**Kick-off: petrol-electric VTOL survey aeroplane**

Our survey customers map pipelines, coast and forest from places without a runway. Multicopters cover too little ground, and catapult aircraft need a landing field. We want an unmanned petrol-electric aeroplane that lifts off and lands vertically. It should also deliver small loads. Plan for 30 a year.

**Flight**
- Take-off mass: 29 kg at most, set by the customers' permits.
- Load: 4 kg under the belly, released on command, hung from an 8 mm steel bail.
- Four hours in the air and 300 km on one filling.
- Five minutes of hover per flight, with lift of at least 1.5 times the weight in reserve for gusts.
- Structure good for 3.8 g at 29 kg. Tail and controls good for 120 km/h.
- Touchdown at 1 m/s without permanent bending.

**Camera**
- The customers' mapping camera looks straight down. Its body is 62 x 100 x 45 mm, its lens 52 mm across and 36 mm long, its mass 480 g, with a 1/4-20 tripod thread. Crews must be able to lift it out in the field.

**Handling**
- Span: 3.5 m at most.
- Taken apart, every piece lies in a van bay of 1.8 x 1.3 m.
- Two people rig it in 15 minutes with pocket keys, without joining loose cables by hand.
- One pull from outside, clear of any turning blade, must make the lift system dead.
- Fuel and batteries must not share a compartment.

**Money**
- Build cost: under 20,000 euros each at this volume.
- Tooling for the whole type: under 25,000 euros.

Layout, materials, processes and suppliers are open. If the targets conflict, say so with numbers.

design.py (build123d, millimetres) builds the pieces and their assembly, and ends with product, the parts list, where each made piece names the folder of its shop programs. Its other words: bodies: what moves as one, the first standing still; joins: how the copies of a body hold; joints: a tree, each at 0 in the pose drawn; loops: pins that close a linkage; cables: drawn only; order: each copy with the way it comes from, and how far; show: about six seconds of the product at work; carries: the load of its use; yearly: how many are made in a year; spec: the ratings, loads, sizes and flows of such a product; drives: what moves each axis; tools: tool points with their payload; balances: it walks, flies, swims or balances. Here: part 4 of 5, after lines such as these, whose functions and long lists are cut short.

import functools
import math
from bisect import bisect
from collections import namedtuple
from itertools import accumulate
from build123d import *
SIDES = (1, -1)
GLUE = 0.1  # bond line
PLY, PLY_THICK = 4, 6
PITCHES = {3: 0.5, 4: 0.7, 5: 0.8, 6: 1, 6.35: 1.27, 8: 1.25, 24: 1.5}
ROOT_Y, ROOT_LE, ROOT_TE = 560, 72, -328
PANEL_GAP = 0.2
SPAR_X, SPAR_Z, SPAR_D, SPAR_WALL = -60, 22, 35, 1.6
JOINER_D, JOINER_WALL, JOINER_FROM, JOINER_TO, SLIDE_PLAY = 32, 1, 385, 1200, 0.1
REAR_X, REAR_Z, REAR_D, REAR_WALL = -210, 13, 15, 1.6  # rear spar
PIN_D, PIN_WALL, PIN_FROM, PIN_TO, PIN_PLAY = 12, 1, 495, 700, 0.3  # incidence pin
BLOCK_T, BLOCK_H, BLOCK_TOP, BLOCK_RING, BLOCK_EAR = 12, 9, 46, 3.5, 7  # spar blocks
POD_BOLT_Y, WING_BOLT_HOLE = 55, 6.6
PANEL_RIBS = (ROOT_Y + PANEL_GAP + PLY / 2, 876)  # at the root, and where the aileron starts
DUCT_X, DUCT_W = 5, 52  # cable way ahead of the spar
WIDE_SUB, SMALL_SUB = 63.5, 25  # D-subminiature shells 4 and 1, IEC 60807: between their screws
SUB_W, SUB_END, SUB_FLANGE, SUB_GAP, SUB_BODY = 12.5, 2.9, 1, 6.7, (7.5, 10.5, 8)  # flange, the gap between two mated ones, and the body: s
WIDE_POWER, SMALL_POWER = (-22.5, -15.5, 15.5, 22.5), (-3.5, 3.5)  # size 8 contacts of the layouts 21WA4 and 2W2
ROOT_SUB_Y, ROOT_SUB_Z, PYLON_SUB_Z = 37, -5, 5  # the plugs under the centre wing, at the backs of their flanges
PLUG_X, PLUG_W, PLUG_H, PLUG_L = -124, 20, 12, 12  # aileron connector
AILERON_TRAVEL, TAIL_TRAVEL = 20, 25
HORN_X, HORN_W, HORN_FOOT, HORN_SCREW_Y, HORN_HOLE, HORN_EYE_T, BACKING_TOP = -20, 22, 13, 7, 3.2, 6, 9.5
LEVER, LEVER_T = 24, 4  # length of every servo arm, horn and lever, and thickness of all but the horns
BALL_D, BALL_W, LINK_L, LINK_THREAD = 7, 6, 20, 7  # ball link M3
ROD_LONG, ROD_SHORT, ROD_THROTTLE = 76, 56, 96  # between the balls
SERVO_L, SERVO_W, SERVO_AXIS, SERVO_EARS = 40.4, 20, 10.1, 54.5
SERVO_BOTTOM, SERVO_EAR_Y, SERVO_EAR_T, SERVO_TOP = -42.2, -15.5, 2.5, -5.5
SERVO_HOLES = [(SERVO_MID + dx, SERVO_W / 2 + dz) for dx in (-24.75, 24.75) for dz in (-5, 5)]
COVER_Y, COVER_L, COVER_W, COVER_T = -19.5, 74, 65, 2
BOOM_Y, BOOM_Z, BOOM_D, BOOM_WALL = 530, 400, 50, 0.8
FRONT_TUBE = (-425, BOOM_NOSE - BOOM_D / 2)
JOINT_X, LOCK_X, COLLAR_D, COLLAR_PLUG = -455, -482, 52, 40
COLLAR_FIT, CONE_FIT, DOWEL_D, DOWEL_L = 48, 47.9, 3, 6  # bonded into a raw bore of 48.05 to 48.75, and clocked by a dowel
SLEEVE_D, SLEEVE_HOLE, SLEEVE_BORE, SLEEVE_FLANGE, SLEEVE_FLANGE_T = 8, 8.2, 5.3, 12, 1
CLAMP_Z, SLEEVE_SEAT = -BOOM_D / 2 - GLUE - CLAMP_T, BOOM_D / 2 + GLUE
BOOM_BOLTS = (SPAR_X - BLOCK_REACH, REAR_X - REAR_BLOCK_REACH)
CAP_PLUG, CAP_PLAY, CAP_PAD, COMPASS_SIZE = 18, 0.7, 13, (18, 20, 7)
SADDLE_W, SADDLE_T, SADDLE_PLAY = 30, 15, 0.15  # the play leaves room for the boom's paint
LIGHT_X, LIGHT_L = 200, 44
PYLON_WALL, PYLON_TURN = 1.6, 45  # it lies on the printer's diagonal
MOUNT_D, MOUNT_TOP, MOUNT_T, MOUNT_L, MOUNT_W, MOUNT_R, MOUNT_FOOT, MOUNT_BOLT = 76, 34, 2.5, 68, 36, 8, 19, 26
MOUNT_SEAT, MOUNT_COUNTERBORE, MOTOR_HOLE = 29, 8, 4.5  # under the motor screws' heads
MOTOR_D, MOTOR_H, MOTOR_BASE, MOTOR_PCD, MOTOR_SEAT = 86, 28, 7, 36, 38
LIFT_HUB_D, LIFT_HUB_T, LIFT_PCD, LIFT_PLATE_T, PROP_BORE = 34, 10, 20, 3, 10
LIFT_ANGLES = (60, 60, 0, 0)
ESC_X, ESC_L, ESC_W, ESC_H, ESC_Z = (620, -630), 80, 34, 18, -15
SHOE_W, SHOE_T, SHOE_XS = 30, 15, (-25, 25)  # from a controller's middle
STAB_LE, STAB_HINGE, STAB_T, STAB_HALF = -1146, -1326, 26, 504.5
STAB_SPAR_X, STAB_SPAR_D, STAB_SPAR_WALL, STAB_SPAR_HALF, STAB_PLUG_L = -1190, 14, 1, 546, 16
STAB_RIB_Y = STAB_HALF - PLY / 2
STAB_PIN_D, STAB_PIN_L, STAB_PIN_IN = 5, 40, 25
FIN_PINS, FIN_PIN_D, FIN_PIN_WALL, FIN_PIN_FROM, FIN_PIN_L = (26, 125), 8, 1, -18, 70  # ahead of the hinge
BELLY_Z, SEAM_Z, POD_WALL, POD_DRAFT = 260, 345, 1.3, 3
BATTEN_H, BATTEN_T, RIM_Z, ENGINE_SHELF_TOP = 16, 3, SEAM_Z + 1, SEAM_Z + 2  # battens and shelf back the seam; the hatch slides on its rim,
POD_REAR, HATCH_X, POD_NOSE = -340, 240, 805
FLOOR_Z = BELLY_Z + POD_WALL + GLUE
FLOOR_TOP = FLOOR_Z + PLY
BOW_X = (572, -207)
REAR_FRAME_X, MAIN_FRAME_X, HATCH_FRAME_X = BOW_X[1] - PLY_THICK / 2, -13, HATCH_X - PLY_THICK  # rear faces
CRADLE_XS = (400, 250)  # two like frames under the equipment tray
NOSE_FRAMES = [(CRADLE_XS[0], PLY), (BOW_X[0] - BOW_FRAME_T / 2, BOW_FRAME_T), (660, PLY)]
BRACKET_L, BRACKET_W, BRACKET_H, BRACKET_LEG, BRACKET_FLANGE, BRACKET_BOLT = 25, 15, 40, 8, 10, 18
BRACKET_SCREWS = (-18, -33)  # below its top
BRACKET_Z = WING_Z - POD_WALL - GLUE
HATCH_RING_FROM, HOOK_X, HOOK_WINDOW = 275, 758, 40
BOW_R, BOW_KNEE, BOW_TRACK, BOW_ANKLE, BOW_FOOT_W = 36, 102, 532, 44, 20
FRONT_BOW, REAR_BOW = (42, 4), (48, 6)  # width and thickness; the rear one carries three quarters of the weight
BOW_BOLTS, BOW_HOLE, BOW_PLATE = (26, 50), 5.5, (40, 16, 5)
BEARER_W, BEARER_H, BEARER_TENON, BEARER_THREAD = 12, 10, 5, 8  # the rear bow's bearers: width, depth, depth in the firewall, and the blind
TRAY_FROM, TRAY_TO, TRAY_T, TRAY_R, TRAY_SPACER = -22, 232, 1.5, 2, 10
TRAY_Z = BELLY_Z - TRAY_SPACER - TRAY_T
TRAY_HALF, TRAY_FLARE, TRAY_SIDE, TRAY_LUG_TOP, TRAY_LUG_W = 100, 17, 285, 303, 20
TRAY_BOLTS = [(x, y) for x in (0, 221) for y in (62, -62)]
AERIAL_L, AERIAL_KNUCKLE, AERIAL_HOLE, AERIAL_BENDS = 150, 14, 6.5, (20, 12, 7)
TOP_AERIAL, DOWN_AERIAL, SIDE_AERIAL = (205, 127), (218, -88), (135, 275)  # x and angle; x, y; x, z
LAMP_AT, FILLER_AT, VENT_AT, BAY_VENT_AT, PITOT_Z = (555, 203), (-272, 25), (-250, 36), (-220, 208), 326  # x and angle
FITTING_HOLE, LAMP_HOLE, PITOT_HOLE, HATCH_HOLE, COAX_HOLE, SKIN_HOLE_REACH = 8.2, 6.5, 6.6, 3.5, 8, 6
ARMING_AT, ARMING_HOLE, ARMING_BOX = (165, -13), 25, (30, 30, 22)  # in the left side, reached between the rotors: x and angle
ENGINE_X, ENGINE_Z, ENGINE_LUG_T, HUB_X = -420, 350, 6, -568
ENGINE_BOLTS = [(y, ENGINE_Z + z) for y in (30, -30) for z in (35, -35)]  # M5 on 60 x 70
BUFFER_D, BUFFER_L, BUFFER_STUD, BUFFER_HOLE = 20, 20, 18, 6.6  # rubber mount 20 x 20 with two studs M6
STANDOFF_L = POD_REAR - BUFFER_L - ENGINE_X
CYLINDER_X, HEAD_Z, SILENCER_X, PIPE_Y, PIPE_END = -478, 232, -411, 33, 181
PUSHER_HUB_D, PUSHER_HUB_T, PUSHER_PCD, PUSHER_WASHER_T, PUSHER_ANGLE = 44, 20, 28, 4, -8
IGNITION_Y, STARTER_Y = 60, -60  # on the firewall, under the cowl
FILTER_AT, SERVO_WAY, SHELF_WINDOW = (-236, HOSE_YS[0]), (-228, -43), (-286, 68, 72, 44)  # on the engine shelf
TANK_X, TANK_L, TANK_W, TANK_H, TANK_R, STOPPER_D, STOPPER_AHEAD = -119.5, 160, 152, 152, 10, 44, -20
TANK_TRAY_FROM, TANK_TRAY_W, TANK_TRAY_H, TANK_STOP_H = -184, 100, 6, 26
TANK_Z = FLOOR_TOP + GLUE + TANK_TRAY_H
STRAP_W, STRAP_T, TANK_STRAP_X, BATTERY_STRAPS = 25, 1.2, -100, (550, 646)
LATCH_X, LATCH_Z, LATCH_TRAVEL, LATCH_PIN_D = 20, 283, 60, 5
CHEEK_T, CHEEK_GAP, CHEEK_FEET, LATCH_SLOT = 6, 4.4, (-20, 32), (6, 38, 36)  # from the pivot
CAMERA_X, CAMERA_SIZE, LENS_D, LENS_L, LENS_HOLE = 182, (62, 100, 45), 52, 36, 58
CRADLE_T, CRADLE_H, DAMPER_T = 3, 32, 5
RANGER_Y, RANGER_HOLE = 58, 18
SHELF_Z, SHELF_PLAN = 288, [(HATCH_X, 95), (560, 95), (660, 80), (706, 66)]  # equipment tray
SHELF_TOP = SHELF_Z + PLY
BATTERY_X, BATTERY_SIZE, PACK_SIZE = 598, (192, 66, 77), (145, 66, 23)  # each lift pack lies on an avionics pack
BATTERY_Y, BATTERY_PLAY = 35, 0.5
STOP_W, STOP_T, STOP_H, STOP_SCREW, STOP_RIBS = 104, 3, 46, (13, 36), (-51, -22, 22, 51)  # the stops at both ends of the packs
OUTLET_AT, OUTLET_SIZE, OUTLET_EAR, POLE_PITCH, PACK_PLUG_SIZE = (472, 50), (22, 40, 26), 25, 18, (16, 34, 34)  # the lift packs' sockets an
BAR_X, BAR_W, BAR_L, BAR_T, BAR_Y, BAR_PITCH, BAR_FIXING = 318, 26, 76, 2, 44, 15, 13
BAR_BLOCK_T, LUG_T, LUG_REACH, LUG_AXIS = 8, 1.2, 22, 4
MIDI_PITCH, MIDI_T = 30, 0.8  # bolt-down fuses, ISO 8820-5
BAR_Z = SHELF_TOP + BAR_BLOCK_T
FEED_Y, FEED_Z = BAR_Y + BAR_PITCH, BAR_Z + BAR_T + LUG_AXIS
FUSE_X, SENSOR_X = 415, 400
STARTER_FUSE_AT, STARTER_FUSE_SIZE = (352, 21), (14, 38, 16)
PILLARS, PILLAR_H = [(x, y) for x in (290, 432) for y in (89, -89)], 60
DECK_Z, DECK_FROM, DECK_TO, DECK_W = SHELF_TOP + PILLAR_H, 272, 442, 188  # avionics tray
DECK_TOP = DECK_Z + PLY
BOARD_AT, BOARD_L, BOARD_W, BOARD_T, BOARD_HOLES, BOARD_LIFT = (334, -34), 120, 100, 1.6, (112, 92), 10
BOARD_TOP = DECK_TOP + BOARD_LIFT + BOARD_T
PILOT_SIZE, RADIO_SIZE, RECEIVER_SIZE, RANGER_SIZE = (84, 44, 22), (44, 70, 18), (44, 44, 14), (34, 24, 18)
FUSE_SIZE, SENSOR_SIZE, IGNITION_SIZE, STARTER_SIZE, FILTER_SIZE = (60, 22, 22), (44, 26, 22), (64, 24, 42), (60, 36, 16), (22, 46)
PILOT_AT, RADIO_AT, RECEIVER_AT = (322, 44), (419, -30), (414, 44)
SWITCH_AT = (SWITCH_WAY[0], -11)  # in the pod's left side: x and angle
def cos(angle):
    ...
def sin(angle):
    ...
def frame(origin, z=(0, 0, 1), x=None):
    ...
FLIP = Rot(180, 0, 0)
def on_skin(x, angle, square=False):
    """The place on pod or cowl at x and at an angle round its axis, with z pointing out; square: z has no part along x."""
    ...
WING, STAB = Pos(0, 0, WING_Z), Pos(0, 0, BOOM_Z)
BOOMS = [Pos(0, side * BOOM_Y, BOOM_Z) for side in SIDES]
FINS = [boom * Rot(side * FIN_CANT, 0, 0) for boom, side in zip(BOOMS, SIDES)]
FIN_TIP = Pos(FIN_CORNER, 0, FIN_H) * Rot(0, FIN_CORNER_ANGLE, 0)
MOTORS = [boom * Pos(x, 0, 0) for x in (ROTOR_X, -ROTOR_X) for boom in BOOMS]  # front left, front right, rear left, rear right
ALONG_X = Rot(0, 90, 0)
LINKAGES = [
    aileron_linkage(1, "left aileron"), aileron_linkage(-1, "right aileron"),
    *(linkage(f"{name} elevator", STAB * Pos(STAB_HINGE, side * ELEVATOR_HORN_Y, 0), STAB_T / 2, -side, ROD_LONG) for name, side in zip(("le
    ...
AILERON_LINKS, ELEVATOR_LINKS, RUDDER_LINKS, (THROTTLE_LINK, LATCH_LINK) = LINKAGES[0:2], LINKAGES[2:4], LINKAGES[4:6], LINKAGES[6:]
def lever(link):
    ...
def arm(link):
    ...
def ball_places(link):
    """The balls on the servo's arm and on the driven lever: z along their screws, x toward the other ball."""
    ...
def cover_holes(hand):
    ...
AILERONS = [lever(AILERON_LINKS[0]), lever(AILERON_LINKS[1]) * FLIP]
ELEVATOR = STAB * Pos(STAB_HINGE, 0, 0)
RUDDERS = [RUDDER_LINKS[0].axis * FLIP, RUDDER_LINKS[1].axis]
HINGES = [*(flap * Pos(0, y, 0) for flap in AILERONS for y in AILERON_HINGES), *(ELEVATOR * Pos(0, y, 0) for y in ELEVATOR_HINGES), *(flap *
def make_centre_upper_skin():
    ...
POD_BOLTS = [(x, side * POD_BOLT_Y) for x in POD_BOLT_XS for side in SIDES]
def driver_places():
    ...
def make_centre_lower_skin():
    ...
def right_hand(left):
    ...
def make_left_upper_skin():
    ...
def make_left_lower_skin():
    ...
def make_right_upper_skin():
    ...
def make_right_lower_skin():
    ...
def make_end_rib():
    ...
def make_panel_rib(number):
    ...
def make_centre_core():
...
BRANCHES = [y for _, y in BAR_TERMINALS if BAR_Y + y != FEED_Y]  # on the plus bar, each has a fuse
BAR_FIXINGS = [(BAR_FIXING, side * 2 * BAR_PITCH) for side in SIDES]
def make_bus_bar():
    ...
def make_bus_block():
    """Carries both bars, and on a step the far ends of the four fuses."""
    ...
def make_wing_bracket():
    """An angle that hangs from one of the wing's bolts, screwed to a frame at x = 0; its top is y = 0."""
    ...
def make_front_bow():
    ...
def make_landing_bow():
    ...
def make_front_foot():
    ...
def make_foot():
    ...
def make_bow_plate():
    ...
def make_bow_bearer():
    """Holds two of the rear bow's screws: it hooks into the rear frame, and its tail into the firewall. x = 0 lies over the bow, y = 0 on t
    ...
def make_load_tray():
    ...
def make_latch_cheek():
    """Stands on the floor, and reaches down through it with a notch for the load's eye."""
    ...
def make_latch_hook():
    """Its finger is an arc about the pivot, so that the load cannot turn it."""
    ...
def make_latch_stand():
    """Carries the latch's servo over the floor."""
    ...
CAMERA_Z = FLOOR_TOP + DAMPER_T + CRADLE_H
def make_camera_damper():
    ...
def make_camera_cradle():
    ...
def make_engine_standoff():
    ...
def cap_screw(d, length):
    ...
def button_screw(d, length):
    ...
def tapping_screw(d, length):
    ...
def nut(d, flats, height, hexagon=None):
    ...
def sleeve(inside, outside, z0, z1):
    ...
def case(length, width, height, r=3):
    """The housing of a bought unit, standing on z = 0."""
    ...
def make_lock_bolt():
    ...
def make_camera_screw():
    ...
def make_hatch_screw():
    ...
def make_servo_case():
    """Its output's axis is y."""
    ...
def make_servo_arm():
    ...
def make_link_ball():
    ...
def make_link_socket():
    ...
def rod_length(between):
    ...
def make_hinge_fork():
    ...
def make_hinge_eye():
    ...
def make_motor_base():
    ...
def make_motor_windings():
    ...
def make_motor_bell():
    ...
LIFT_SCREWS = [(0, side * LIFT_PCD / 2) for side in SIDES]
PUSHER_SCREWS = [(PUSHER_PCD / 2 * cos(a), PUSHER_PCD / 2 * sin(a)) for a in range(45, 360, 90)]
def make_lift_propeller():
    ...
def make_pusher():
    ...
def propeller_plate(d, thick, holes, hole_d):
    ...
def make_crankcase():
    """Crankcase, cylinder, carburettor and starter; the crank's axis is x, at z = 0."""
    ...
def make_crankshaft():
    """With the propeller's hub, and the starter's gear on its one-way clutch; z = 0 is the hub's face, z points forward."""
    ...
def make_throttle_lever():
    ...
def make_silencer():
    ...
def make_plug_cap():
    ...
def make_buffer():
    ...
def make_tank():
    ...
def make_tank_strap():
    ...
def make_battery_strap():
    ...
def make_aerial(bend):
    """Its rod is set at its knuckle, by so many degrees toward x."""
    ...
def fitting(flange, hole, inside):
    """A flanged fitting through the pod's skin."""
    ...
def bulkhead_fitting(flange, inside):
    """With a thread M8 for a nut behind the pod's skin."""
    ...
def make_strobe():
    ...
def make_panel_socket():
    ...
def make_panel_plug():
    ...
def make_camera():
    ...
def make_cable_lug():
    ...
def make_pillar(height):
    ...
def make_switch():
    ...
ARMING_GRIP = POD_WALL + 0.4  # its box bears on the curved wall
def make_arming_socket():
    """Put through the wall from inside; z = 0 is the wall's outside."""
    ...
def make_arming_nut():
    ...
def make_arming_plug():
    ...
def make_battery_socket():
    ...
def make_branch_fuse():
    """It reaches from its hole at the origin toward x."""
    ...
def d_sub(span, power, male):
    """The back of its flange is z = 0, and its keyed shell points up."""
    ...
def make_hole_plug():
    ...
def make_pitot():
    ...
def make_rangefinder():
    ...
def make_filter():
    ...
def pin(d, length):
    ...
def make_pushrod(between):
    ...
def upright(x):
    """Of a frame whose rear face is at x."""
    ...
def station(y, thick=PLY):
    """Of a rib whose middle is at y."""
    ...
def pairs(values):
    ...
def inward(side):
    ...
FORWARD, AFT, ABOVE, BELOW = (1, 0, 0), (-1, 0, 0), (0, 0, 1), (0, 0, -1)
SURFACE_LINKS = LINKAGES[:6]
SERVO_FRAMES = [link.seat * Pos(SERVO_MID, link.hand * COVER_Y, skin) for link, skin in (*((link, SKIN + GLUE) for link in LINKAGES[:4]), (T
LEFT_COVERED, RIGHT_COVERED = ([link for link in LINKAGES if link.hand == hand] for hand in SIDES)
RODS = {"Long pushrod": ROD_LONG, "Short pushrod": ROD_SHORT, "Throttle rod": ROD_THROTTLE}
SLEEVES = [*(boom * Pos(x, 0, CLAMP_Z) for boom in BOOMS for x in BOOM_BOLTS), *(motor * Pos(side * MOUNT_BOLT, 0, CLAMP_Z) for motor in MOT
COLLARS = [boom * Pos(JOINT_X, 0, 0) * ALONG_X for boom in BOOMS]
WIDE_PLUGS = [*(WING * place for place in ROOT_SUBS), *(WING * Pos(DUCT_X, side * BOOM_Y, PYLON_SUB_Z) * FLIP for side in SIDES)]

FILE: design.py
POWER_PLUGS, SIGNAL_PLUGS = ([collar * place for collar in COLLARS] for place in TAIL_SUBS)
SUBS = [(place * half, span) for places, span in ((WIDE_PLUGS, WIDE_SUB), (POWER_PLUGS, SMALL_SUB), (SIGNAL_PLUGS, SMALL_SUB)) for place in places for half in (Location(), MATE)]
CONTROLLERS = [boom * Pos(x, 0, 0) for x in ESC_X for boom in BOOMS]
SHOES = [place * Pos(x, 0, 0) for place in CONTROLLERS for x in SHOE_XS]
STATORS = [motor * Pos(0, 0, MOUNT_TOP) for motor in MOTORS]
ROTORS = [stator * Rot(0, 0, angle) for stator, angle in zip(STATORS, LIFT_ANGLES)]
ROTOR_NAMES, ROTOR_TURNS = ("front left rotor", "front right rotor", "rear left rotor", "rear right rotor"), (-1, 1, 1, -1)  # 1: anticlockwise from above
PUSHER = frame((HUB_X, 0, ENGINE_Z), FORWARD, (0, cos(PUSHER_ANGLE), sin(PUSHER_ANGLE)))
LATCH = Pos(LATCH_X, 0, LATCH_Z)
BRACKETS = [frame((x, y - BRACKET_W / 2, BRACKET_Z), (0, 1, 0), AFT) for x in (MAIN_FRAME_X, REAR_FRAME_X) for y in pairs([POD_BOLT_Y])]
BRACKET_WASHERS = [bracket * frame((-PLY_THICK, y, BRACKET_W / 2), AFT) for bracket in BRACKETS for y in BRACKET_SCREWS]
BUFFERS = [frame((POD_REAR, y, z), AFT) for y, z in ENGINE_BOLTS]
IGNITION, STARTER = (frame((POD_REAR, y, ENGINE_Z), AFT, ABOVE) for y in (IGNITION_Y, STARTER_Y))
BARS = [Pos(BAR_X, side * BAR_Y, BAR_Z) for side in SIDES]  # plus, minus
TERMINALS = [Pos(BAR_X, side * (BAR_Y + y), BAR_Z + BAR_T) * Rot(0, 0, 0 if side * (BAR_Y + y) == -FEED_Y else 180) for side in SIDES for _, y in BAR_TERMINALS]
BRANCH_FUSES = [place for place, (_, y) in zip(TERMINALS, BAR_TERMINALS) if y in BRANCHES]
FUSE_ENDS, BARE_TERMINALS = [place * Pos(MIDI_PITCH, 0, 0) for place in BRANCH_FUSES], [place for place in TERMINALS if place not in BRANCH_FUSES]
CABLE_LUGS = [*BARE_TERMINALS, *(place * Pos(0, 0, MIDI_T) for place in FUSE_ENDS)]
OUTLETS = [Pos(OUTLET_AT[0], side * OUTLET_AT[1], SHELF_TOP) for side in SIDES]
BATTERIES = [Pos(BATTERY_X, side * BATTERY_Y, SHELF_TOP + PACK_SIZE[2]) for side in SIDES]
PACKS = [Pos(BATTERY_X, side * BATTERY_Y, SHELF_TOP) for side in SIDES]
LUGS = [*cowl_lugs(), *hatch_lugs()]
AERIALS = [on_skin(*TOP_AERIAL) * Rot(0, 0, -90), frame((*DOWN_AERIAL, TRAY_Z), BELOW, (0, -1, 0)), frame((SIDE_AERIAL[0], TRAY_HALF + TRAY_FLARE + TRAY_T / 2, SIDE_AERIAL[1]), (0, 1, 0), ABOVE)]
AERIAL_NAMES = ("Top aerial", "Lower aerial", "Side aerial")
AERIAL_NUTS = [place * Pos(0, 0, -grip) * FLIP for place, grip in zip(AERIALS, (POD_WALL + 0.3, TRAY_T, TRAY_T))]
LAMP, SWITCH, ARMING, PITOT = on_skin(*LAMP_AT), on_skin(*SWITCH_AT), on_skin(*ARMING_AT), pitot_place()
FILLER, VENT, BAY_VENT = FITTINGS = [on_skin(*spot) for spot in (FILLER_AT, VENT_AT, BAY_VENT_AT)]
STROBES = [fin * FIN_TIP * Pos(29, 0, 0) for fin in FINS]

PANEL_PLUGS = [WING * Pos(PLUG_X, side * ROOT_Y, SPAR_Z) * Rot(0, 0, 90 - 90 * side) for side in SIDES]


def rod_place(link):
    return ball_places(link)[0] * Pos(LINK_L - LINK_THREAD, 0, 0) * Rot(0, -90, 0)


if __name__ == "__main__":
    ribs = [make_panel_rib(number) for number in (1, 2)]
    end_rib, stabilizer_rib, clamp, sub_screw = make_end_rib(), make_stabilizer_rib(), make_boom_clamp(), tapping_screw(2.9, 6.5)
    fork, eye, horn, horn_plate, insert = make_hinge_fork(), make_hinge_eye(), make_horn(), make_horn_plate(), sleeve(3, 4, -4, 0)
    servo, servo_arm, servo_frame, ball, socket = make_servo_case(), make_servo_arm(), make_servo_frame(), make_link_ball(), make_link_socket()
    cover_screw, ear_screw, horn_screw, link_screw = tapping_screw(2.2, 9.5), tapping_screw(2.9, 9.5), tapping_screw(2.9, 22), button_screw(3, 10)
    mount, base, windings, bell, boom_sleeve, shoe = make_motor_mount(), make_motor_base(), make_motor_windings(), make_motor_bell(), make_boom_sleeve(), make_controller_shoe()
    lug, cable_lug, pylon, short_screw, nut_4 = make_screw_lug(), make_cable_lug(), make_pylon(), button_screw(3, 8), nut(4, 7, 5, 3.2)
    light, washer_4, nut_5 = sleeve(BOOM_D + GLUE, BOOM_D + 3, -LIGHT_L / 2, LIGHT_L / 2), sleeve(4.3, 9, 0, 0.8), nut(5, 8, 6.2, 4.7)
    assembly = Compound(children=[
        Pos() * make_tub(),  # Tub-1
        Pos() * make_deck(),  # Deck-1
        Pos() * make_hatch(),  # Hatch-1
        Pos() * make_camera_lid(),  # Camera lid-1
        Pos() * make_lid_ledge(),  # Lid ledge-1
        *[place * Pos(0, 0, -POD_WALL - GLUE) * insert for place in lid_places()],  # Lid insert
        *[place * button_screw(3, 6) for place in lid_places()],  # Lid screw
        Pos() * make_cowl(),  # Cowl-1
        Pos(0, 0, FLOOR_Z) * make_floor(),  # Floor-1
        upright(POD_REAR) * make_firewall(),  # Firewall-1
        upright(REAR_FRAME_X) * make_rear_frame(),  # Rear frame-1
        upright(MAIN_FRAME_X) * make_main_frame(),  # Main frame-1
        upright(HATCH_FRAME_X) * make_hatch_frame(),  # Hatch frame-1
        *[upright(x) * make_nose_frame(1) for x in CRADLE_XS],  # Nose frame A
        upright(NOSE_FRAMES[1][0]) * make_nose_frame(2),  # Nose frame B-1
        upright(NOSE_FRAMES[2][0]) * make_nose_frame(3),  # Nose frame C-1
        *[batten_place(BATTEN_BAYS[0], side) * make_batten(BATTEN_BAYS[0]) for side in SIDES],  # Rear batten
        *[batten_place(BATTEN_BAYS[1], side) * make_batten(BATTEN_BAYS[1]) for side in SIDES],  # Front batten
        Pos(0, 0, TANK_Z - TANK_TRAY_H) * make_tank_tray(),  # Tank tray-1
        Pos(0, 0, ENGINE_SHELF_TOP - PLY) * make_engine_shelf(),  # Engine shelf-1
        Pos(0, 0, SHELF_Z) * make_equipment_tray(),  # Equipment tray-1
        Pos(0, 0, DECK_Z) * make_avionics_tray(),  # Avionics tray-1
        Pos(0, 0, RIM_Z - PLY) * make_hatch_rim(),  # Hatch rim-1
        Pos(0, 0, RIM_Z) * make_hatch_ring(),  # Hatch ring-1
        Pos(HOOK_X, 0, RIM_Z) * make_hatch_hook(),  # Hatch hook-1
        *[place * lug for place in LUGS],  # Screw lug
        *[place * insert for place in LUGS],  # Lug insert
        *[place * Pos(0, 0, -1) * short_screw for place in cowl_places()],  # Cowl screw
        *[place * make_hatch_screw() for place in hatch_places()],  # Hatch screw
        *[place * make_wing_bracket() for place in BRACKETS],  # Wing bracket
        *[place * washer_4 for place in BRACKET_WASHERS],  # Bracket washer
        *[place * Pos(0, 0, 0.8) * button_screw(4, 16) for place in BRACKET_WASHERS],  # Bracket screw
        *[WING * Pos(x, y, BLOCK_H) * cap_screw(6, 20) for x, y in POD_BOLTS],  # Wing bolt
        WING * make_deck_carrier(),  # Deck carrier-1
        *[place * d_sub(WIDE_SUB, WIDE_POWER, True) for place in WIDE_PLUGS],  # Wing plug
        *[place * MATE * d_sub(WIDE_SUB, WIDE_POWER, False) for place in WIDE_PLUGS],  # Wing receptacle
        *[place * d_sub(SMALL_SUB, SMALL_POWER, True) for place in POWER_PLUGS],  # Boom plug
        *[place * MATE * d_sub(SMALL_SUB, SMALL_POWER, False) for place in POWER_PLUGS],  # Boom receptacle
        *[place * d_sub(SMALL_SUB, (), True) for place in SIGNAL_PLUGS],  # Tail plug
        *[place * MATE * d_sub(SMALL_SUB, (), False) for place in SIGNAL_PLUGS],  # Tail receptacle
        *[place * Pos(side * span / 2, 0, SUB_FLANGE) * sub_screw for place, span in SUBS for side in SIDES],  # Connector screw

        Pos(BOW_X[0], 0, 0) * make_front_bow(),  # Front bow-1
        Pos(BOW_X[1], 0, 0) * make_landing_bow(),  # Landing bow-1
        *[Pos(BOW_X[0], y, FLOOR_TOP) * make_bow_plate() for y in pairs([BOW_BOLTS[1] / 2])],  # Bow plate
        *[Pos(BOW_X[1], 0, FLOOR_TOP) * station(y, BEARER_W) * make_bow_bearer() for y in pairs([BOW_BOLTS[1] / 2])],  # Bow bearer
        *[Pos(x, y, BELLY_Z - (FRONT_BOW if x > 0 else REAR_BOW)[1]) * FLIP * button_screw(5, 16) for x, y in BOW_HOLES],  # Bow screw
        *[Pos(BOW_X[0], y, 0) * make_front_foot() for y in pairs([BOW_TRACK / 2])],  # Front foot
        *[Pos(BOW_X[1], y, 0) * make_foot() for y in pairs([BOW_TRACK / 2])],  # Foot
        Pos() * make_load_tray(),  # Load tray-1
        *[Pos(x, y, BELLY_Z - TRAY_SPACER) * sleeve(4.3, 10, 0, TRAY_SPACER) for x, y in TRAY_BOLTS],  # Tray spacer
        *[Pos(x, y, TRAY_Z) * FLIP * button_screw(4, 25) for x, y in TRAY_BOLTS],  # Tray screw
        *[Pos(x, y, FLOOR_TOP) * washer_4 for x, y in TRAY_BOLTS],  # Tray washer
        *[Pos(x, y, FLOOR_TOP + 0.8) * nut_4 for x, y in TRAY_BOLTS],  # Tray nut
        *[LATCH * station(y, CHEEK_T) * make_latch_cheek() for y in pairs([(CHEEK_GAP + CHEEK_T) / 2])],  # Latch cheek
        LATCH * station(0, LEVER_T) * make_latch_hook(),  # Latch hook-1
        LATCH * station(0, 16) * pin(LATCH_PIN_D, 16),  # Latch pin-1
        *[Pos(x, y, BELLY_Z) * FLIP * button_screw(3, 12) for x, y in CHEEK_SCREWS],  # Cheek screw
        LATCH_LINK.seat * make_latch_stand(),  # Latch stand-1
        Pos(CAMERA_X, 0, FLOOR_TOP) * make_camera_damper(),  # Camera damper-1
        Pos(CAMERA_X, 0, FLOOR_TOP + DAMPER_T) * make_camera_cradle(),  # Camera cradle-1
        Pos(CAMERA_X, 0, CAMERA_Z) * make_camera(),  # Camera-1
        frame((CAMERA_X - CAMERA_SIZE[0] / 2 - CRADLE_T, 0, CAMERA_Z + CAMERA_SIZE[2] / 2), AFT) * make_camera_screw(),  # Camera screw-1
        Pos(CAMERA_X, RANGER_Y, FLOOR_TOP) * make_rangefinder(),  # Rangefinder-1

        Pos(0, 0, ENGINE_Z) * make_crankcase(),  # Crankcase-1
        PUSHER * make_crankshaft(),  # Crankshaft-1
        lever(THROTTLE_LINK) * make_throttle_lever(),  # Throttle lever-1
        Pos() * make_silencer(),  # Silencer-1
        Pos(CYLINDER_X, 0, HEAD_Z) * make_plug_cap(),  # Plug cap-1
        *[place * make_buffer() for place in BUFFERS],  # Engine buffer
        *[place * Pos(0, 0, BUFFER_L) * make_engine_standoff() for place in BUFFERS],  # Engine standoff
        *[place * Pos(0, 0, BUFFER_L + STANDOFF_L + ENGINE_LUG_T) * cap_screw(5, 16) for place in BUFFERS],  # Engine screw
        *[place * FLIP * Pos(0, 0, PLY_THICK) * sleeve(6.4, 12, 0, 1.6) for place in BUFFERS],  # Firewall washer
        *[place * FLIP * Pos(0, 0, PLY_THICK + 1.6) * nut(6, 10, 7, 5.2) for place in BUFFERS],  # Firewall nut
        PUSHER * Pos(0, 0, -PUSHER_HUB_T) * make_pusher(),  # Pusher-1
        PUSHER * Pos(0, 0, -PUSHER_HUB_T) * FLIP * propeller_plate(PUSHER_HUB_D - 4, PUSHER_WASHER_T, PUSHER_SCREWS, 5.2),  # Pusher plate-1
        *[PUSHER * Pos(x, y, -PUSHER_HUB_T - PUSHER_WASHER_T) * FLIP * cap_screw(5, 35) for x, y in PUSHER_SCREWS],  # Pusher screw
        IGNITION * case(*IGNITION_SIZE),  # Ignition unit-1
        STARTER * case(*STARTER_SIZE),  # Starter controller-1
        Pos(*FILTER_AT, ENGINE_SHELF_TOP) * make_filter(),  # Fuel filter-1
        Pos(TANK_X, 0, TANK_Z) * make_tank(),  # Tank-1
        Pos(TANK_STRAP_X, 0, TANK_Z) * make_tank_strap(),  # Tank strap-1
        FILLER * bulkhead_fitting(18, 14),  # Filler-1
        VENT * bulkhead_fitting(14, 14),  # Tank vent-1
        BAY_VENT * bulkhead_fitting(14, 9),  # Bay vent-1
        *[place * Pos(0, 0, -POD_WALL - 0.6) * FLIP * nut(8, 13, 4) for place in FITTINGS],  # Fitting nut

        *[place * case(*BATTERY_SIZE) for place in BATTERIES],  # Lift battery
        *[place * case(*PACK_SIZE) for place in PACKS],  # Avionics battery
        *[Pos(x, side * BATTERY_Y, SHELF_TOP) * make_battery_strap() for side in SIDES for x in BATTERY_STRAPS],  # Battery strap
        *[place * make_battery_stop() for place in STOPS],  # Battery stop
        *[Pos(x, y, SHELF_TOP + STOP_T) * button_screw(4, 16) for x, y in STOP_SCREWS],  # Stop screw
        *[Pos(x, y, SHELF_Z) * FLIP * washer_4 for x, y in STOP_SCREWS],  # Stop washer
        *[Pos(x, y, SHELF_Z - 0.8) * FLIP * nut_4 for x, y in STOP_SCREWS],  # Stop nut
        *[place * make_battery_socket() for place in OUTLETS],  # Battery socket
        *[place * Pos(0, 0, OUTLET_SIZE[2] / 2) * case(*PACK_PLUG_SIZE) for place in OUTLETS],  # Battery plug
        *[Pos(x, y, SHELF_TOP + 3) * button_screw(3, 12) for x, y in OUTLET_SCREWS],  # Socket screw
        *[Pos(x, y, SHELF_Z) * FLIP * nut(3, 5.5, 4, 2.4) for x, y in OUTLET_SCREWS],  # Socket nut
        ARMING * make_arming_socket(),  # Arming socket-1
        ARMING * make_arming_nut(),  # Arming nut-1
        ARMING * make_arming_plug(),  # Arming plug-1
        Pos(FUSE_X, FEED_Y, SHELF_TOP) * case(*FUSE_SIZE),  # Main fuse-1
        Pos(*STARTER_FUSE_AT, SHELF_TOP) * case(*STARTER_FUSE_SIZE),  # Starter fuse-1
        Pos(SENSOR_X, -FEED_Y, SHELF_TOP) * case(*SENSOR_SIZE),  # Current sensor-1
        Pos(BAR_X, 0, SHELF_TOP) * make_bus_block(),  # Bus block-1
        *[place * make_bus_bar() for place in BARS],  # Bus bar
        *[place * Pos(x, y, BAR_T) * ear_screw for place in BARS for x, y in BAR_FIXINGS],  # Bar screw
        *[place * make_branch_fuse() for place in BRANCH_FUSES],  # Branch fuse
        *[place * cable_lug for place in CABLE_LUGS],  # Cable lug
        *[place * Pos(0, 0, grip) * cap_screw(5, 10) for places, grip in ((CABLE_LUGS, LUG_T), (BRANCH_FUSES, MIDI_T)) for place in places],  # Terminal screw
        *[place * Pos(0, 0, -bar) * FLIP * nut_5 for places, bar in ((TERMINALS, BAR_T), (FUSE_ENDS, 0)) for place in places],  # Terminal nut
        *[Pos(x, y, SHELF_TOP) * make_pillar(PILLAR_H) for x, y in PILLARS],  # Tray pillar
        *[Pos(x, y, SHELF_Z) * FLIP * link_screw for x, y in PILLARS],  # Lower pillar screw
        *[Pos(x, y, DECK_TOP) * link_screw for x, y in PILLARS],  # Upper pillar screw
        Pos(*BOARD_AT, DECK_TOP + BOARD_LIFT) * make_supply_board(),  # Supply board-1
        *[Pos(x, y, DECK_TOP) * make_pillar(BOARD_LIFT) for x, y in BOARD_SCREWS],  # Board spacer
        *[Pos(x, y, DECK_Z) * FLIP * short_screw for x, y in BOARD_SCREWS],  # Spacer screw
        *[Pos(x, y, BOARD_TOP) * button_screw(3, 6) for x, y in BOARD_SCREWS],  # Board screw
        Pos(*PILOT_AT, DECK_TOP) * case(*PILOT_SIZE),  # Autopilot-1
        Pos(*RADIO_AT, DECK_TOP) * case(*RADIO_SIZE),  # Radio-1
        Pos(*RECEIVER_AT, DECK_TOP) * case(*RECEIVER_SIZE, 12),  # Satellite receiver-1
        SWITCH * make_switch(),  # Master switch-1
        SWITCH * nut(6, 10, 3.2),  # Switch nut-1
        AERIALS[0] * make_aerial(AERIAL_BENDS[0]),  # Top aerial-1
        AERIALS[1] * make_aerial(AERIAL_BENDS[1]),  # Lower aerial-1
        AERIALS[2] * make_aerial(AERIAL_BENDS[2]),  # Side aerial-1
        *[place * nut(6, 10, 3.2) for place in AERIAL_NUTS],  # Aerial nut
        LAMP * fitting(14, LAMP_HOLE, 6),  # Status lamp-1
        Pos() * make_pitot_seat(),  # Pitot seat-1
        PITOT * make_pitot(),  # Pitot probe-1

        WING * make_centre_upper_skin(),  # Centre upper skin-1
        WING * make_centre_lower_skin(),  # Centre lower skin-1
        WING * make_centre_core(),  # Centre core-1
        *[WING * station(y) * end_rib for y in pairs([ROOT_Y - PLY / 2])],  # End rib
        WING * Pos(SPAR_X, 0, SPAR_Z) * Rot(0, 0, 90) * make_centre_spar(),  # Centre spar-1
        WING * Pos(REAR_X, 0, REAR_Z) * Rot(0, 0, 90) * make_rear_spar(),  # Rear spar-1
        *[WING * station(y, BLOCK_T) * make_spar_block() for y in pairs([POD_BOLT_Y])],  # Spar block
        *[WING * station(y, BLOCK_T) * make_boom_block() for y in pairs([BOOM_Y])],  # Boom block
        WING * make_wing_carrier(),  # Wing carrier-1
        *[WING * Pos(DUCT_X, side * BOOM_Y, PYLON_SUB_Z) * Rot(0, 0, 90 - 90 * side) * make_pylon_carrier() for side in SIDES],  # Pylon carrier
        *[WING * place * make_hole_plug() for place in driver_places()],  # Hole plug
        *[place * make_panel_socket() for place in PANEL_PLUGS],  # Panel socket
        *[place * Pos(0, PANEL_GAP, 0) * make_panel_plug() for place in PANEL_PLUGS],  # Panel plug
        *[WING * Pos(SPAR_X, y, BLOCK_TOP) * button_screw(5, 16) for y in pairs([BOOM_Y])],  # Panel screw
        WING * make_left_upper_skin(),  # Left upper skin-1
        WING * make_left_lower_skin(),  # Left lower skin-1
        WING * make_left_inner_core(),  # Left inner core-1
        WING * make_left_outer_core(),  # Left outer core-1
        WING * make_left_wing_tip(),  # Left wing tip-1
        WING * make_right_upper_skin(),  # Right upper skin-1
        WING * make_right_lower_skin(),  # Right lower skin-1
        WING * make_right_inner_core(),  # Right inner core-1
        WING * make_right_outer_core(),  # Right outer core-1
        WING * make_right_wing_tip(),  # Right wing tip-1
        *[WING * station(y) * ribs[0] for y in pairs(PANEL_RIBS[0:1])],  # Panel rib A
        *[WING * station(y) * ribs[1] for y in pairs(PANEL_RIBS[1:2])],  # Panel rib B
        *[WING * Pos(SPAR_X, 0, SPAR_Z) * Rot(0, 0, 90 * side) * make_panel_spar() for side in SIDES],  # Panel spar
        *[WING * Pos(REAR_X, 0, REAR_Z) * Rot(0, 0, 90 * side) * make_incidence_pin() for side in SIDES],  # Incidence pin
        *[WING * frame((SPAR_X, side * JOINER_FROM, SPAR_Z), inward(side)) * make_spar_nose() for side in SIDES],  # Spar nose
        *[WING * frame((REAR_X, side * PIN_FROM, REAR_Z), inward(side)) * make_pin_nose() for side in SIDES],  # Pin nose
        *[place * make_aileron_spar() for place in AILERONS],  # Aileron spar
        *[place * make_aileron() for place in AILERONS],  # Aileron

        *[boom * make_front_boom() for boom in BOOMS],  # Front boom
        *[boom * make_tail_boom() for boom in BOOMS],  # Tail boom
        *[boom * Pos(FRONT_TUBE[1], 0, 0) * ALONG_X * make_boom_cap() for boom in BOOMS],  # Boom cap
        *[boom * Pos(CAP_SCREW_X, 0, -BOOM_D / 2) * FLIP * ear_screw for boom in BOOMS],  # Boom cap screw
        *[boom * Pos(CAP_SCREW_X, 0, -CAP_PAD) * case(*COMPASS_SIZE) for boom in BOOMS],  # Compass
        *[boom * Pos(DUCT_X, 0, 0) * make_boom_doubler() for boom in BOOMS],  # Boom doubler
        *[boom * Pos(DUCT_X, 0, 0) * make_duct_bush() for boom in BOOMS],  # Duct bush
        *[boom * Pos(LIGHT_X, 0, 0) * make_light_bush() for boom in BOOMS],  # Light bush
        *[boom * Rot(0, -PYLON_TURN, 0) * pylon for boom in BOOMS],  # Pylon
        *[boom * upright(x - SADDLE_T / 2) * make_boom_saddle() for boom in BOOMS for x in BOOM_BOLTS],  # Boom saddle
        *[place * Pos(0, 0, -CLAMP_Z) * FLIP * clamp for place in SLEEVES],  # Boom clamp
        *[place * boom_sleeve for place in SLEEVES],  # Boom sleeve
        *[place * FLIP * Pos(0, 0, SLEEVE_FLANGE_T) * cap_screw(5, 80) for place in SLEEVES[:4]],  # Boom bolt
        *[place * FLIP * Pos(0, 0, SLEEVE_FLANGE_T) * button_screw(5, 60) for place in SLEEVES[4:]],  # Mount bolt
        *[place * make_spigot_collar() for place in COLLARS],  # Spigot collar
        *[place * make_socket_collar() for place in COLLARS],  # Socket collar
        *[boom * Pos(x, 0, -BOOM_D / 2) * pin(DOWEL_D, DOWEL_L) for boom in BOOMS for x in DOWEL_XS],  # Boom dowel
        *[place * make_spigot_carrier() for place in COLLARS],  # Spigot carrier
        *[place * make_socket_carrier() for place in COLLARS],  # Socket carrier
        *[boom * Pos(JOINT_X + PLUG_SCREW[0], 0, BOOM_D / 2) * ear_screw for boom in BOOMS],  # Plug screw
        *[boom * Pos(LOCK_X, 0, COLLAR_D / 2) * make_lock_bolt() for boom in BOOMS],  # Lock bolt
        *[boom * Pos(LOCK_X, 0, -COLLAR_D / 2) * FLIP * nut_5 for boom in BOOMS],  # Lock nut
        *[boom * make_lock_fairing() for boom in BOOMS],  # Lock fairing
        BOOMS[0] * Pos(LIGHT_X, 0, 0) * ALONG_X * light,  # Red light-1
        BOOMS[1] * Pos(LIGHT_X, 0, 0) * ALONG_X * light,  # Green light-1
        *[place * upright(-SHOE_T / 2) * shoe for place in SHOES],  # Controller shoe
        *[place * Pos(0, 0, -BOOM_D / 2) * FLIP * button_screw(4, 8) for place in SHOES],  # Shoe screw
        *[place * Pos(0, 0, ESC_Z) * case(ESC_L, ESC_W, ESC_H) for place in CONTROLLERS],  # Speed controller
        *[place * mount for place in MOTORS],  # Motor mount
        *[place * make_phase_bush() for place in MOTORS],  # Phase bush
        *[place * base for place in STATORS],  # Motor base
        *[place * windings for place in STATORS],  # Motor stator
        *[place * bell for place in ROTORS],  # Motor bell
        *[place * Pos(x, y, MOUNT_SEAT) * FLIP * cap_screw(4, 10) for place in MOTORS for x, y in MOTOR_SCREWS],  # Motor screw
        *[place * Pos(0, 0, MOTOR_SEAT) * make_lift_propeller() for place in ROTORS[1:3]],  # Anticlockwise propeller
        *[place * Pos(0, 0, MOTOR_SEAT) * right_hand(make_lift_propeller()) for place in ROTORS[0::3]],  # Clockwise propeller
        *[place * Pos(0, 0, MOTOR_SEAT + LIFT_HUB_T) * propeller_plate(LIFT_HUB_D - 4, LIFT_PLATE_T, LIFT_SCREWS, 4.2) for place in ROTORS],  # Propeller plate
        *[place * Pos(x, y, MOTOR_SEAT + LIFT_HUB_T + LIFT_PLATE_T) * cap_screw(4, 20) for place in ROTORS for x, y in LIFT_SCREWS],  # Propeller screw

        BOOMS[0] * make_left_tail_cone(),  # Left tail cone-1
        BOOMS[1] * make_right_tail_cone(),  # Right tail cone-1
        FINS[0] * make_left_fin(),  # Left fin-1
        FINS[1] * make_right_fin(),  # Right fin-1
        *[fin * fin_pin_place(ahead) * Rot(0, -90, 0) * make_fin_pin() for fin in FINS for ahead in FIN_PINS],  # Fin pin
        *[place * make_strobe() for place in STROBES],  # Strobe
        *[place * make_rudder() for place in RUDDERS],  # Rudder
        STAB * make_stabilizer_upper_skin(),  # Stabilizer upper skin-1
        STAB * make_stabilizer_lower_skin(),  # Stabilizer lower skin-1
        STAB * make_stabilizer_core(),  # Stabilizer core-1
        *[STAB * station(y) * stabilizer_rib for y in pairs([STAB_RIB_Y])],  # Stabilizer rib
        STAB * Pos(STAB_SPAR_X, 0, 0) * Rot(0, 0, 90) * make_stabilizer_spar(),  # Stabilizer spar-1
        *[STAB * frame((STAB_SPAR_X, side * STAB_SPAR_HALF, 0), inward(side)) * make_spar_plug() for side in SIDES],  # Spar plug

        *[STAB * frame((STAB_SPAR_X, side * (BOOM_Y + CONE_SCREW_Y), 0), inward(-side)) * button_screw(4, 16) for side in SIDES],  # Stabilizer screw
        *[ELEVATOR * frame((STAB_PIN_X, side * (STAB_HALF - STAB_PIN_IN), 0), inward(-side)) * pin(STAB_PIN_D, STAB_PIN_L) for side in SIDES],  # Stabilizer pin
        ELEVATOR * make_elevator_spar(),  # Elevator spar-1
        ELEVATOR * make_elevator(),  # Elevator-1

        *[place * fork for place in HINGES],  # Hinge fork
        *[place * eye for place in HINGES],  # Hinge eye
        *[lever(link) * horn for link in SURFACE_LINKS],  # Horn
        *[lever(link) * horn_plate for link in SURFACE_LINKS],  # Horn plate
        *[lever(link) * Pos(HORN_X, y, BACKING_TOP) * horn_screw for link in SURFACE_LINKS for y in pairs([HORN_SCREW_Y])],  # Horn screw
        *[lever(link) * frame((0, link.hand * HORN_EYE_T / 2, -LEVER), (0, link.hand, 0)) * sleeve(3, 4, -HORN_EYE_T, 0) for link in SURFACE_LINKS],  # Horn insert
        *[place * servo_frame for place in SERVO_FRAMES],  # Servo frame
        *[link.seat * make_left_servo_cover() for link in LEFT_COVERED],  # Left servo cover
        *[link.seat * make_right_servo_cover() for link in RIGHT_COVERED],  # Right servo cover
        *[link.seat * Pos(x, y, -COVER_T) * FLIP * cover_screw for link in LINKAGES for x, y in cover_holes(link.hand)],  # Cover screw
        *[link.seat * Pos(0, 0, SERVO_W / 2) * Rot(90 - 90 * link.hand, 0, 0) * servo for link in LINKAGES],  # Servo
        *[arm(link) * Rot(0, 0, 90 - 90 * link.hand) * servo_arm for link in LINKAGES],  # Servo arm
        *[link.seat * frame((x, link.hand * (SERVO_EAR_Y + SERVO_EAR_T), z), (0, link.hand, 0)) * ear_screw for link in LINKAGES for x, z in SERVO_HOLES],  # Servo screw
        *[place * ball for link in LINKAGES for place in ball_places(link)],  # Link ball
        *[place * socket for link in LINKAGES for place in ball_places(link)],  # Link socket
        *[place * Pos(0, 0, BALL_W / 2) * link_screw for link in LINKAGES for place in ball_places(link)],  # Link screw
        *[rod_place(link) * make_pushrod(link.rod) for link in LINKAGES if link.rod == ROD_LONG],  # Long pushrod
        *[rod_place(link) * make_pushrod(link.rod) for link in RUDDER_LINKS],  # Short pushrod
        rod_place(THROTTLE_LINK) * make_pushrod(ROD_THROTTLE),  # Throttle rod-1
    ])


# ---------------------------------------------------------------- the product: pieces

ORANGE, BLACK = "#f25410 paint", "#1b2027 paint"
BLACK_PLASTIC, BRIGHT, DARK = "black plastic", "aluminium", "#1b2027 paint"
ALLOY, HARD_ALLOY = "aluminium 6061-T6", "aluminium 7075-T6"
MADE = [
    ("ASA", ORANGE, "Tub, Deck, Hatch, Centre upper skin, Centre lower skin, Left upper skin, Left lower skin, Right upper skin, Right lower skin, Stabilizer upper skin, Stabilizer lower skin"),
    ("plywood", "birch", "Floor, Firewall, Rear frame, Main frame, Hatch frame, Nose frame A, Nose frame B, Nose frame C, Engine shelf, Equipment tray, Avionics tray, Hatch rim, Hatch ring, "
                         "End rib, Panel rib A, Panel rib B, Stabilizer rib"),
    ("foam", "white foam", "Centre core, Left inner core, Left outer core, Right inner core, Right outer core, Stabilizer core"),
    ("cedar", ORANGE, "Aileron, Elevator, Rudder, Aileron spar, Elevator spar"),
    ("cedar", "cedar", "Rear batten, Front batten"),
    ("PA12", ORANGE, "Left wing tip, Right wing tip, Left fin, Right fin, Left servo cover, Right servo cover, Camera lid"),
    ("PA12", BLACK, "Cowl, Pylon, Boom cap, Lock fairing, Left tail cone, Right tail cone"),
    ("PA12", BLACK_PLASTIC, "Horn, Horn plate, Screw lug, Hatch hook, Bus block, Latch stand, Camera cradle, Servo frame, Lid ledge, Duct bush, Phase bush, Light bush, Tank tray, Battery stop, "
                            "Foot, Front foot, Spar nose, Pin nose, Deck carrier, Wing carrier, Pylon carrier, Spigot carrier, Socket carrier, Pitot seat"),
    (HARD_ALLOY, BLACK, "Landing bow, Front bow"),
    (HARD_ALLOY, BRIGHT, "Centre spar, Panel spar, Spar block, Boom block"),
    (HARD_ALLOY, BLACK, "Front boom, Boom clamp"),  # their thin walls bear the boom's whole moment at the two bolts into the wing
    (ALLOY, BLACK, "Tail boom"),
    (ALLOY, BRIGHT, "Rear spar, Incidence pin, Stabilizer spar, Fin pin, Spar plug, Boom saddle, Boom sleeve, Boom doubler, Spigot collar, Socket collar, Motor mount, Controller shoe, Wing bracket, "
                    "Bow plate, Latch cheek, Engine standoff"),
    ("aluminium 5052-H32", BLACK, "Load tray"),
    ("stainless steel 304", "stainless steel", "Latch hook"),
    ("copper", "tin", "Bus bar"),
    ("foam", "black foam", "Camera damper"),
    ("FR4", "green", "Supply board"),
    (ALLOY, BRIGHT, "Bow bearer"),
]
STANDARD = {  # machine screws without a nylon-insert nut carry a locking patch, and the thin nuts a drop of threadlocker
    "ISO4762 M4x10": "Motor screw", "ISO4762 M4x20": "Propeller screw", "ISO4762 M5x10": "Terminal screw",
    "ISO4762 M5x16": "Engine screw", "ISO4762 M5x35": "Pusher screw", "ISO4762 M5x80": "Boom bolt", "ISO4762 M6x20": "Wing bolt",
    "ISO7380 M3x6": "Board screw, Lid screw", "ISO7380 M3x8": "Cowl screw, Spacer screw", "ISO7380 M3x10": "Link screw, Lower pillar screw, Upper pillar screw", "ISO7380 M3x12": "Cheek screw, Socket screw",
    "ISO7380 M4x8": "Shoe screw", "ISO7380 M4x16": "Stabilizer screw, Bracket screw, Stop screw", "ISO7380 M4x25": "Tray screw", "ISO7380 M5x16": "Bow screw, Panel screw", "ISO7380 M5x60": "Mount bolt",
    "TAPPING 2.2x9.5": "Cover screw", "TAPPING 2.9x6.5": "Connector screw", "TAPPING 2.9x9.5": "Servo screw, Bar screw, Boom cap screw, Plug screw", "TAPPING 2.9x22": "Horn screw",
    "INSERT M3x4": "Lug insert, Lid insert", "INSERT M3x6": "Horn insert",
    "ISO7089 M4": "Bracket washer, Tray washer, Stop washer", "ISO7089 M6": "Firewall washer", "ISO4035 M6": "Aerial nut, Switch nut", "ISO4035 M8": "Fitting nut",
    "ISO10511 M3": "Socket nut", "ISO10511 M4": "Tray nut, Stop nut", "ISO7040 M5": "Lock nut, Terminal nut", "ISO7040 M6": "Firewall nut",
    "ISO2338 3x6": "Boom dowel", "ISO2338 5x16": "Latch pin", "ISO2338 5x40": "Stabilizer pin", **{f"ROD M3x{rod_length(between)}": name for name, between in RODS.items()},
}


def xyz(spot):
    return [round(value, 4) for value in Vector(spot)]


def thread(d, start, along, length, male=False):
    return {"male": male, "d": d, "pitch": PITCHES[d], "from": xyz(start), "to": xyz(Vector(start) + Vector(along) * length)}


def unit(name, material, finish, grams, *threads, **more):
    return {"bought": name, "material": material, "finish": finish, "grams": grams, **({"threads": list(threads)} if threads else {}), **more}


MOTOR = "outrunner lift motor 86 x 38, 170 rpm/V, 44 V, 3 kW peak, 4 N m, IP45"
ENGINE = "two-stroke petrol motor 35 cm3, 3 kW, with carburettor, silencer, plug cap and 6 N m starter, geared 16:1 through a one-way clutch"
SERVO = "digital servo 40 x 20, 8.4 V, 3.2 N m stall, metal gears, with aluminium arm"
ARM_THREAD = thread(3, (0, -LEVER_T / 2, -LEVER), (0, 1, 0), LEVER_T)
FITTING_THREAD = thread(8, (0, 0, 0), BELOW, 8, True)
BOUGHT = {
    "Motor base": unit(MOTOR, "aluminium", BRIGHT, 90, *(thread(4, (x, y, 0), ABOVE, 6) for x, y in MOTOR_SCREWS)),
    "Motor stator": unit(MOTOR, "copper", "copper", 230),
    "Motor bell": unit(MOTOR, "aluminium", DARK, 160, *(thread(4, (x, y, MOTOR_SEAT), BELOW, 9) for x, y in LIFT_SCREWS)),
    "Anticlockwise propeller": unit("carbon propeller 24 x 8 inch, anticlockwise", "carbon fibre", "#3a3d42 plastic", 65),
    "Clockwise propeller": unit("carbon propeller 24 x 8 inch, clockwise", "carbon fibre", "#3a3d42 plastic", 65),
    "Propeller plate": unit("propeller clamp plate 30, two holes on 20", "aluminium", BRIGHT, 5),
    "Speed controller": unit("brushless motor controller 12S, 80 A, 120 A peak, with active brake", "aluminium", DARK, 110),
    "Crankcase": unit(ENGINE, "aluminium", BRIGHT, 940),
    "Crankshaft": unit(ENGINE, "steel", BRIGHT, 420, *(thread(5, (x, y, 0), ABOVE, 13) for x, y in PUSHER_SCREWS)),
    "Throttle lever": unit(ENGINE, "steel", "zinc steel", 8, ARM_THREAD),
    "Silencer": unit(ENGINE, "aluminium", BRIGHT, 130),
    "Plug cap": unit(ENGINE, "steel", "zinc steel", 25),
    "Pusher": unit("laminated beech pusher propeller 18 x 10 inch", "beech", "#d9a27a paint", 85),
    "Pusher plate": unit("propeller clamp plate 40, four holes on 28", "aluminium", BRIGHT, 12),
    "Engine buffer": unit("rubber buffer mount 20 x 20 M6, two studs 18 mm", "steel", "black rubber", 23,
                          thread(6, (0, 0, 0), BELOW, BUFFER_STUD, True), thread(6, (0, 0, BUFFER_L), ABOVE, BUFFER_STUD, True)),
    "Ignition unit": unit("capacitor-discharge ignition unit 6 to 8.4 V, 0.7 A, potted, IP67", "aluminium", BRIGHT, 120),
    "Starter controller": unit("brushless starter controller 12S, 20 A, potted, IP67", "aluminium", DARK, 55),
    "Fuel filter": unit("petrol filter and bubble trap 22 x 46", "PA6", "white plastic", 14),
    "Tank": unit("petrol tank 3.5 litres with weighted pickup and level sensor", "HDPE", "white plastic", 215),
    "Filler": unit("self-sealing fuel filler M8 for hose of 3 bore", "aluminium", DARK, 6, FITTING_THREAD),
    "Tank vent": unit("tank vent M8 with float and roll-over valve, for hose of 3 bore", "aluminium", DARK, 8, FITTING_THREAD),
    "Bay vent": unit("breather M8 with gauze", "aluminium", DARK, 3, FITTING_THREAD),
    "Tank strap": unit("hook-and-loop strap 25 wide, 700 long", "fabric", "black fabric", 14, flexible=True),
    "Battery strap": unit("hook-and-loop strap 25 wide, 400 long", "fabric", "black fabric", 8, flexible=True),
    "Lift battery": unit("lithium polymer battery 6S 22.2 V 16 Ah 25C with protection board and thermistor", "lithium polymer", "#2b3f66 plastic", 1900),
    "Avionics battery": unit("lithium-ion battery 2S3P 7.4 V 15 Ah with protection board and thermistor", "lithium-ion", "#2b3f66 plastic", 430),
    "Battery socket": unit("keyed two-pole battery socket 60 V 180 A, 300 A peak, with two ears", "PA6", BLACK_PLASTIC, 22),
    "Battery plug": unit("keyed two-pole battery plug 60 V 180 A, 300 A peak", "PA6", BLACK_PLASTIC, 16),
    "Arming socket": unit("anti-spark bulkhead arming socket M24 x 1.5, 60 V 180 A, 300 A peak", "PA6", BLACK_PLASTIC, 35, thread(24, (0, 0, -ARMING_GRIP), ABOVE, ARMING_GRIP + 6, True)),
    "Arming nut": unit("panel ring nut M24 x 1.5", "aluminium", DARK, 3, thread(24, (0, 0, 0), ABOVE, 4)),
    "Arming plug": unit("anti-spark arming loop plug 60 V 180 A, 300 A peak", "PA6", "red plastic", 22),
    "Main fuse": unit("bolt-down fuse 58 V 175 A in its covered holder", "PA6", BLACK_PLASTIC, 55),
    "Branch fuse": unit("MIDI bolt-down fuse 58 V 70 A", "copper", "tin", 5),
    "Starter fuse": unit("blade fuse 58 V 20 A in its covered holder", "PA6", BLACK_PLASTIC, 10),
    "Current sensor": unit("Hall current and voltage sensor 60 V 300 A", "PA6", BLACK_PLASTIC, 45),
    "Cable lug": unit("tinned tubular cable lug with sleeve, hole 5.3", "copper", "tin", 4),
    "Autopilot": unit("autopilot 5 V 2.5 W with two damped inertial sensors, barometer and airspeed sensor", "aluminium", DARK, 90),
    "Radio": unit("data and control radio 900 to 2400 MHz, 8 V, 6 W", "aluminium", BRIGHT, 75),
    "Satellite receiver": unit("satellite receiver 5 V 0.5 W", "ABS", BLACK_PLASTIC, 35),
    "Compass": unit("three-axis compass sensor 5 V 0.1 W", "ABS", BLACK_PLASTIC, 4),
    "Rangefinder": unit("laser rangefinder 5 V 0.6 W", "ABS", BLACK_PLASTIC, 20),
    "Camera": unit("mapping camera 24 megapixel with 25 mm lens, 8 V 4 W", "aluminium", DARK, 480, thread(6.35, (-CAMERA_SIZE[0] / 2, 0, CAMERA_SIZE[2] / 2), FORWARD, 7)),
    "Camera screw": unit("knurled tripod screw 1/4-20 x 9", "steel", BLACK_PLASTIC, 7, thread(6.35, (0, 0, 0), BELOW, 9, True)),
    "Master switch": unit("miniature toggle with locking lever, 30 V 1 A, with M6 bush", "steel", "zinc steel", 6, thread(6, (0, 0, -POD_WALL), ABOVE, POD_WALL + 5, True)),
    **{name: unit(f"swivel rod aerial {band} MHz with M6 bulkhead socket", "ABS", BLACK_PLASTIC, 20, thread(6, (0, 0, 0), BELOW, 7, True)) for name, band in zip(AERIAL_NAMES, (900, 1400, 2400))},
    "Status lamp": unit("status LED 5 V 0.2 W in a flanged bezel", "PC", BLACK_PLASTIC, 2),
    "Pitot probe": unit("pitot probe 1/4 inch", "aluminium", BRIGHT, 5),
    "Red light": unit("navigation LED band 8 V 1.5 W, red, for tube of 50", "silicone", "#f0203a plastic", 12),
    "Green light": unit("navigation LED band 8 V 1.5 W, green, for tube of 50", "silicone", "#18e070 plastic", 12),
    "Strobe": unit("LED strobe 8 V 1 W with its flasher", "PC", "#30323a plastic", 7),
    "Wing receptacle": unit("float-mount D-sub receptacle 21WA4, crimp contacts 4 x 80 A and 17 x 7.5 A", "PA6", "tin", 24),
    "Wing plug": unit("D-sub plug 21WA4, crimp contacts 4 x 80 A and 17 x 7.5 A", "PA6", "tin", 22),
    "Hole plug": unit("hole plug 12 mm, flat head 15.5, panel 0.8 to 3.2", "PA6", "#f25410 plastic", 0.64),
    "Panel socket": unit("keyed blind-mate socket, 3 ways, 5 A", "PA6", BLACK_PLASTIC, 3),
    "Panel plug": unit("keyed blind-mate plug, 3 ways, 5 A", "PA6", BLACK_PLASTIC, 3),
    "Boom receptacle": unit("float-mount D-sub receptacle 2W2, crimp contacts 2 x 80 A", "PA6", "tin", 10),
    "Boom plug": unit("D-sub plug 2W2, crimp contacts 2 x 80 A", "PA6", "tin", 9),
    "Tail receptacle": unit("float-mount D-sub receptacle DE-9, crimp contacts 9 x 7.5 A", "PA6", "tin", 6),
    "Tail plug": unit("D-sub plug DE-9, crimp contacts 9 x 7.5 A", "PA6", "tin", 5),
    "Lock bolt": unit("knurled lock bolt M5 x 60 with hexagon socket", "stainless steel", "stainless steel", 20, thread(5, (0, 0, -60), ABOVE, 20, True)),
    "Hatch screw": unit("nylon-winged hatch screw M3 x 10", "steel", BLACK_PLASTIC, 2, thread(3, (0, 0, 0), BELOW, 10, True)),
    "Tray spacer": unit("plain spacer 4.3 x 10 x 10", "aluminium", DARK, 2),
    "Tray pillar": unit("hexagon pillar M3 x 60", "aluminium", BRIGHT, 3, thread(3, (0, 0, 0), ABOVE, PILLAR_H)),
    "Board spacer": unit("hexagon pillar M3 x 10", "aluminium", BRIGHT, 0.5, thread(3, (0, 0, 0), ABOVE, BOARD_LIFT)),
    "Servo": unit(SERVO, "aluminium", DARK, 66),
    "Servo arm": unit(SERVO, "aluminium", DARK, 4, ARM_THREAD),
    "Link ball": unit("ball link M3", "brass", "brass", 0.8),
    "Link socket": unit("ball link M3", "PA6-GF30", BLACK_PLASTIC, 0.7, thread(3, (LINK_L, 0, 0), AFT, LINK_THREAD + 2)),
    "Hinge fork": unit("pinned hinge point 5", "PA6", BLACK_PLASTIC, 0.5),
    "Hinge eye": unit("pinned hinge point 5", "PA6", BLACK_PLASTIC, 0.4),
}
PIECES = {**{name: {"folder": name.lower().replace(" ", "_"), "material": material, "finish": finish} for material, finish, names in MADE for name in names.split(", ")},
          **{name: {"bought": size} for size, names in STANDARD.items() for name in names.split(", ")}, **BOUGHT}


def copies(names, count=1, block=0):
    """Of each piece named, the copies of one block of so many."""
    return [f"{name}-{block * count + k + 1}" for name in names.split(", ") for k in range(count)]


def one(name, k=0):
    return f"{name}-{k + 1}"


# ---------------------------------------------------------------- the product: what moves

HANDS = ("Left", "Right")
PROPELLERS = [one("Clockwise propeller"), *copies("Anticlockwise propeller", 2), one("Clockwise propeller", 1)]
Surface = namedtuple("Surface", "copy place travel hinges links bearer")
SURFACES = {
    **{f"{hand.lower()} aileron": Surface(one("Aileron", k), AILERONS[k], AILERON_TRAVEL, range(4 * k, 4 * k + 4), [k], one("Aileron spar", k)) for k, hand in enumerate(HANDS)},
    "elevator": Surface("Elevator-1", ELEVATOR, TAIL_TRAVEL, range(8, 14), [2, 3], "Elevator spar-1"),
    **{f"{hand.lower()} rudder": Surface(one("Rudder", k), RUDDERS[k], TAIL_TRAVEL, range(14 + 3 * k, 17 + 3 * k), [4 + k], f"{hand} fin-1") for k, hand in enumerate(HANDS)},
}
DRIVEN = [*(name for name, surface in SURFACES.items() for _ in surface.links), "throttle", "latch"]  # by each linkage


def cover_of(link):
    return one("Left servo cover", LEFT_COVERED.index(link)) if link.hand > 0 else one("Right servo cover", RIGHT_COVERED.index(link))


def rod_of(link):
    name = next(name for name, between in RODS.items() if between == link.rod)
    return one(name, [other.name for other in LINKAGES if other.rod == link.rod].index(link.name))


def far_ball(k):
    return copies("Link ball, Link screw", 1, 2 * k + 1)


def hinge(name, at, axis, travel=None, on="airframe"):
    return {"name": name, "type": "hinge", "on": on, "moves": name, "at": xyz(at), "axis": xyz(axis), **({"range": travel} if travel else {})}


BODIES = {
    "airframe": ["Tub-1"],
    **{name: [PROPELLERS[k], *copies("Motor bell, Propeller plate", 1, k), *copies("Propeller screw", 2, k)] for k, name in enumerate(ROTOR_NAMES)},
    "pusher": [*copies("Crankshaft, Pusher, Pusher plate"), *copies("Pusher screw", 4)],
    **{name: [surface.copy, *(one("Hinge eye", k) for k in surface.hinges), *(copy for k in surface.links for copy in [*copies("Horn, Horn plate, Horn insert", 1, k), *copies("Horn screw", 2, k), *far_ball(k)])]
       for name, surface in SURFACES.items()},
    "throttle": ["Throttle lever-1", *far_ball(6)],
    "latch": ["Latch hook-1", *far_ball(7)],
    **{f"{link.name} servo": [one("Servo arm", k), *copies("Link ball, Link screw", 1, 2 * k)] for k, link in enumerate(LINKAGES)},
    **{f"{link.name} rod": [rod_of(link), *copies("Link socket", 2, k)] for k, link in enumerate(LINKAGES)},
}
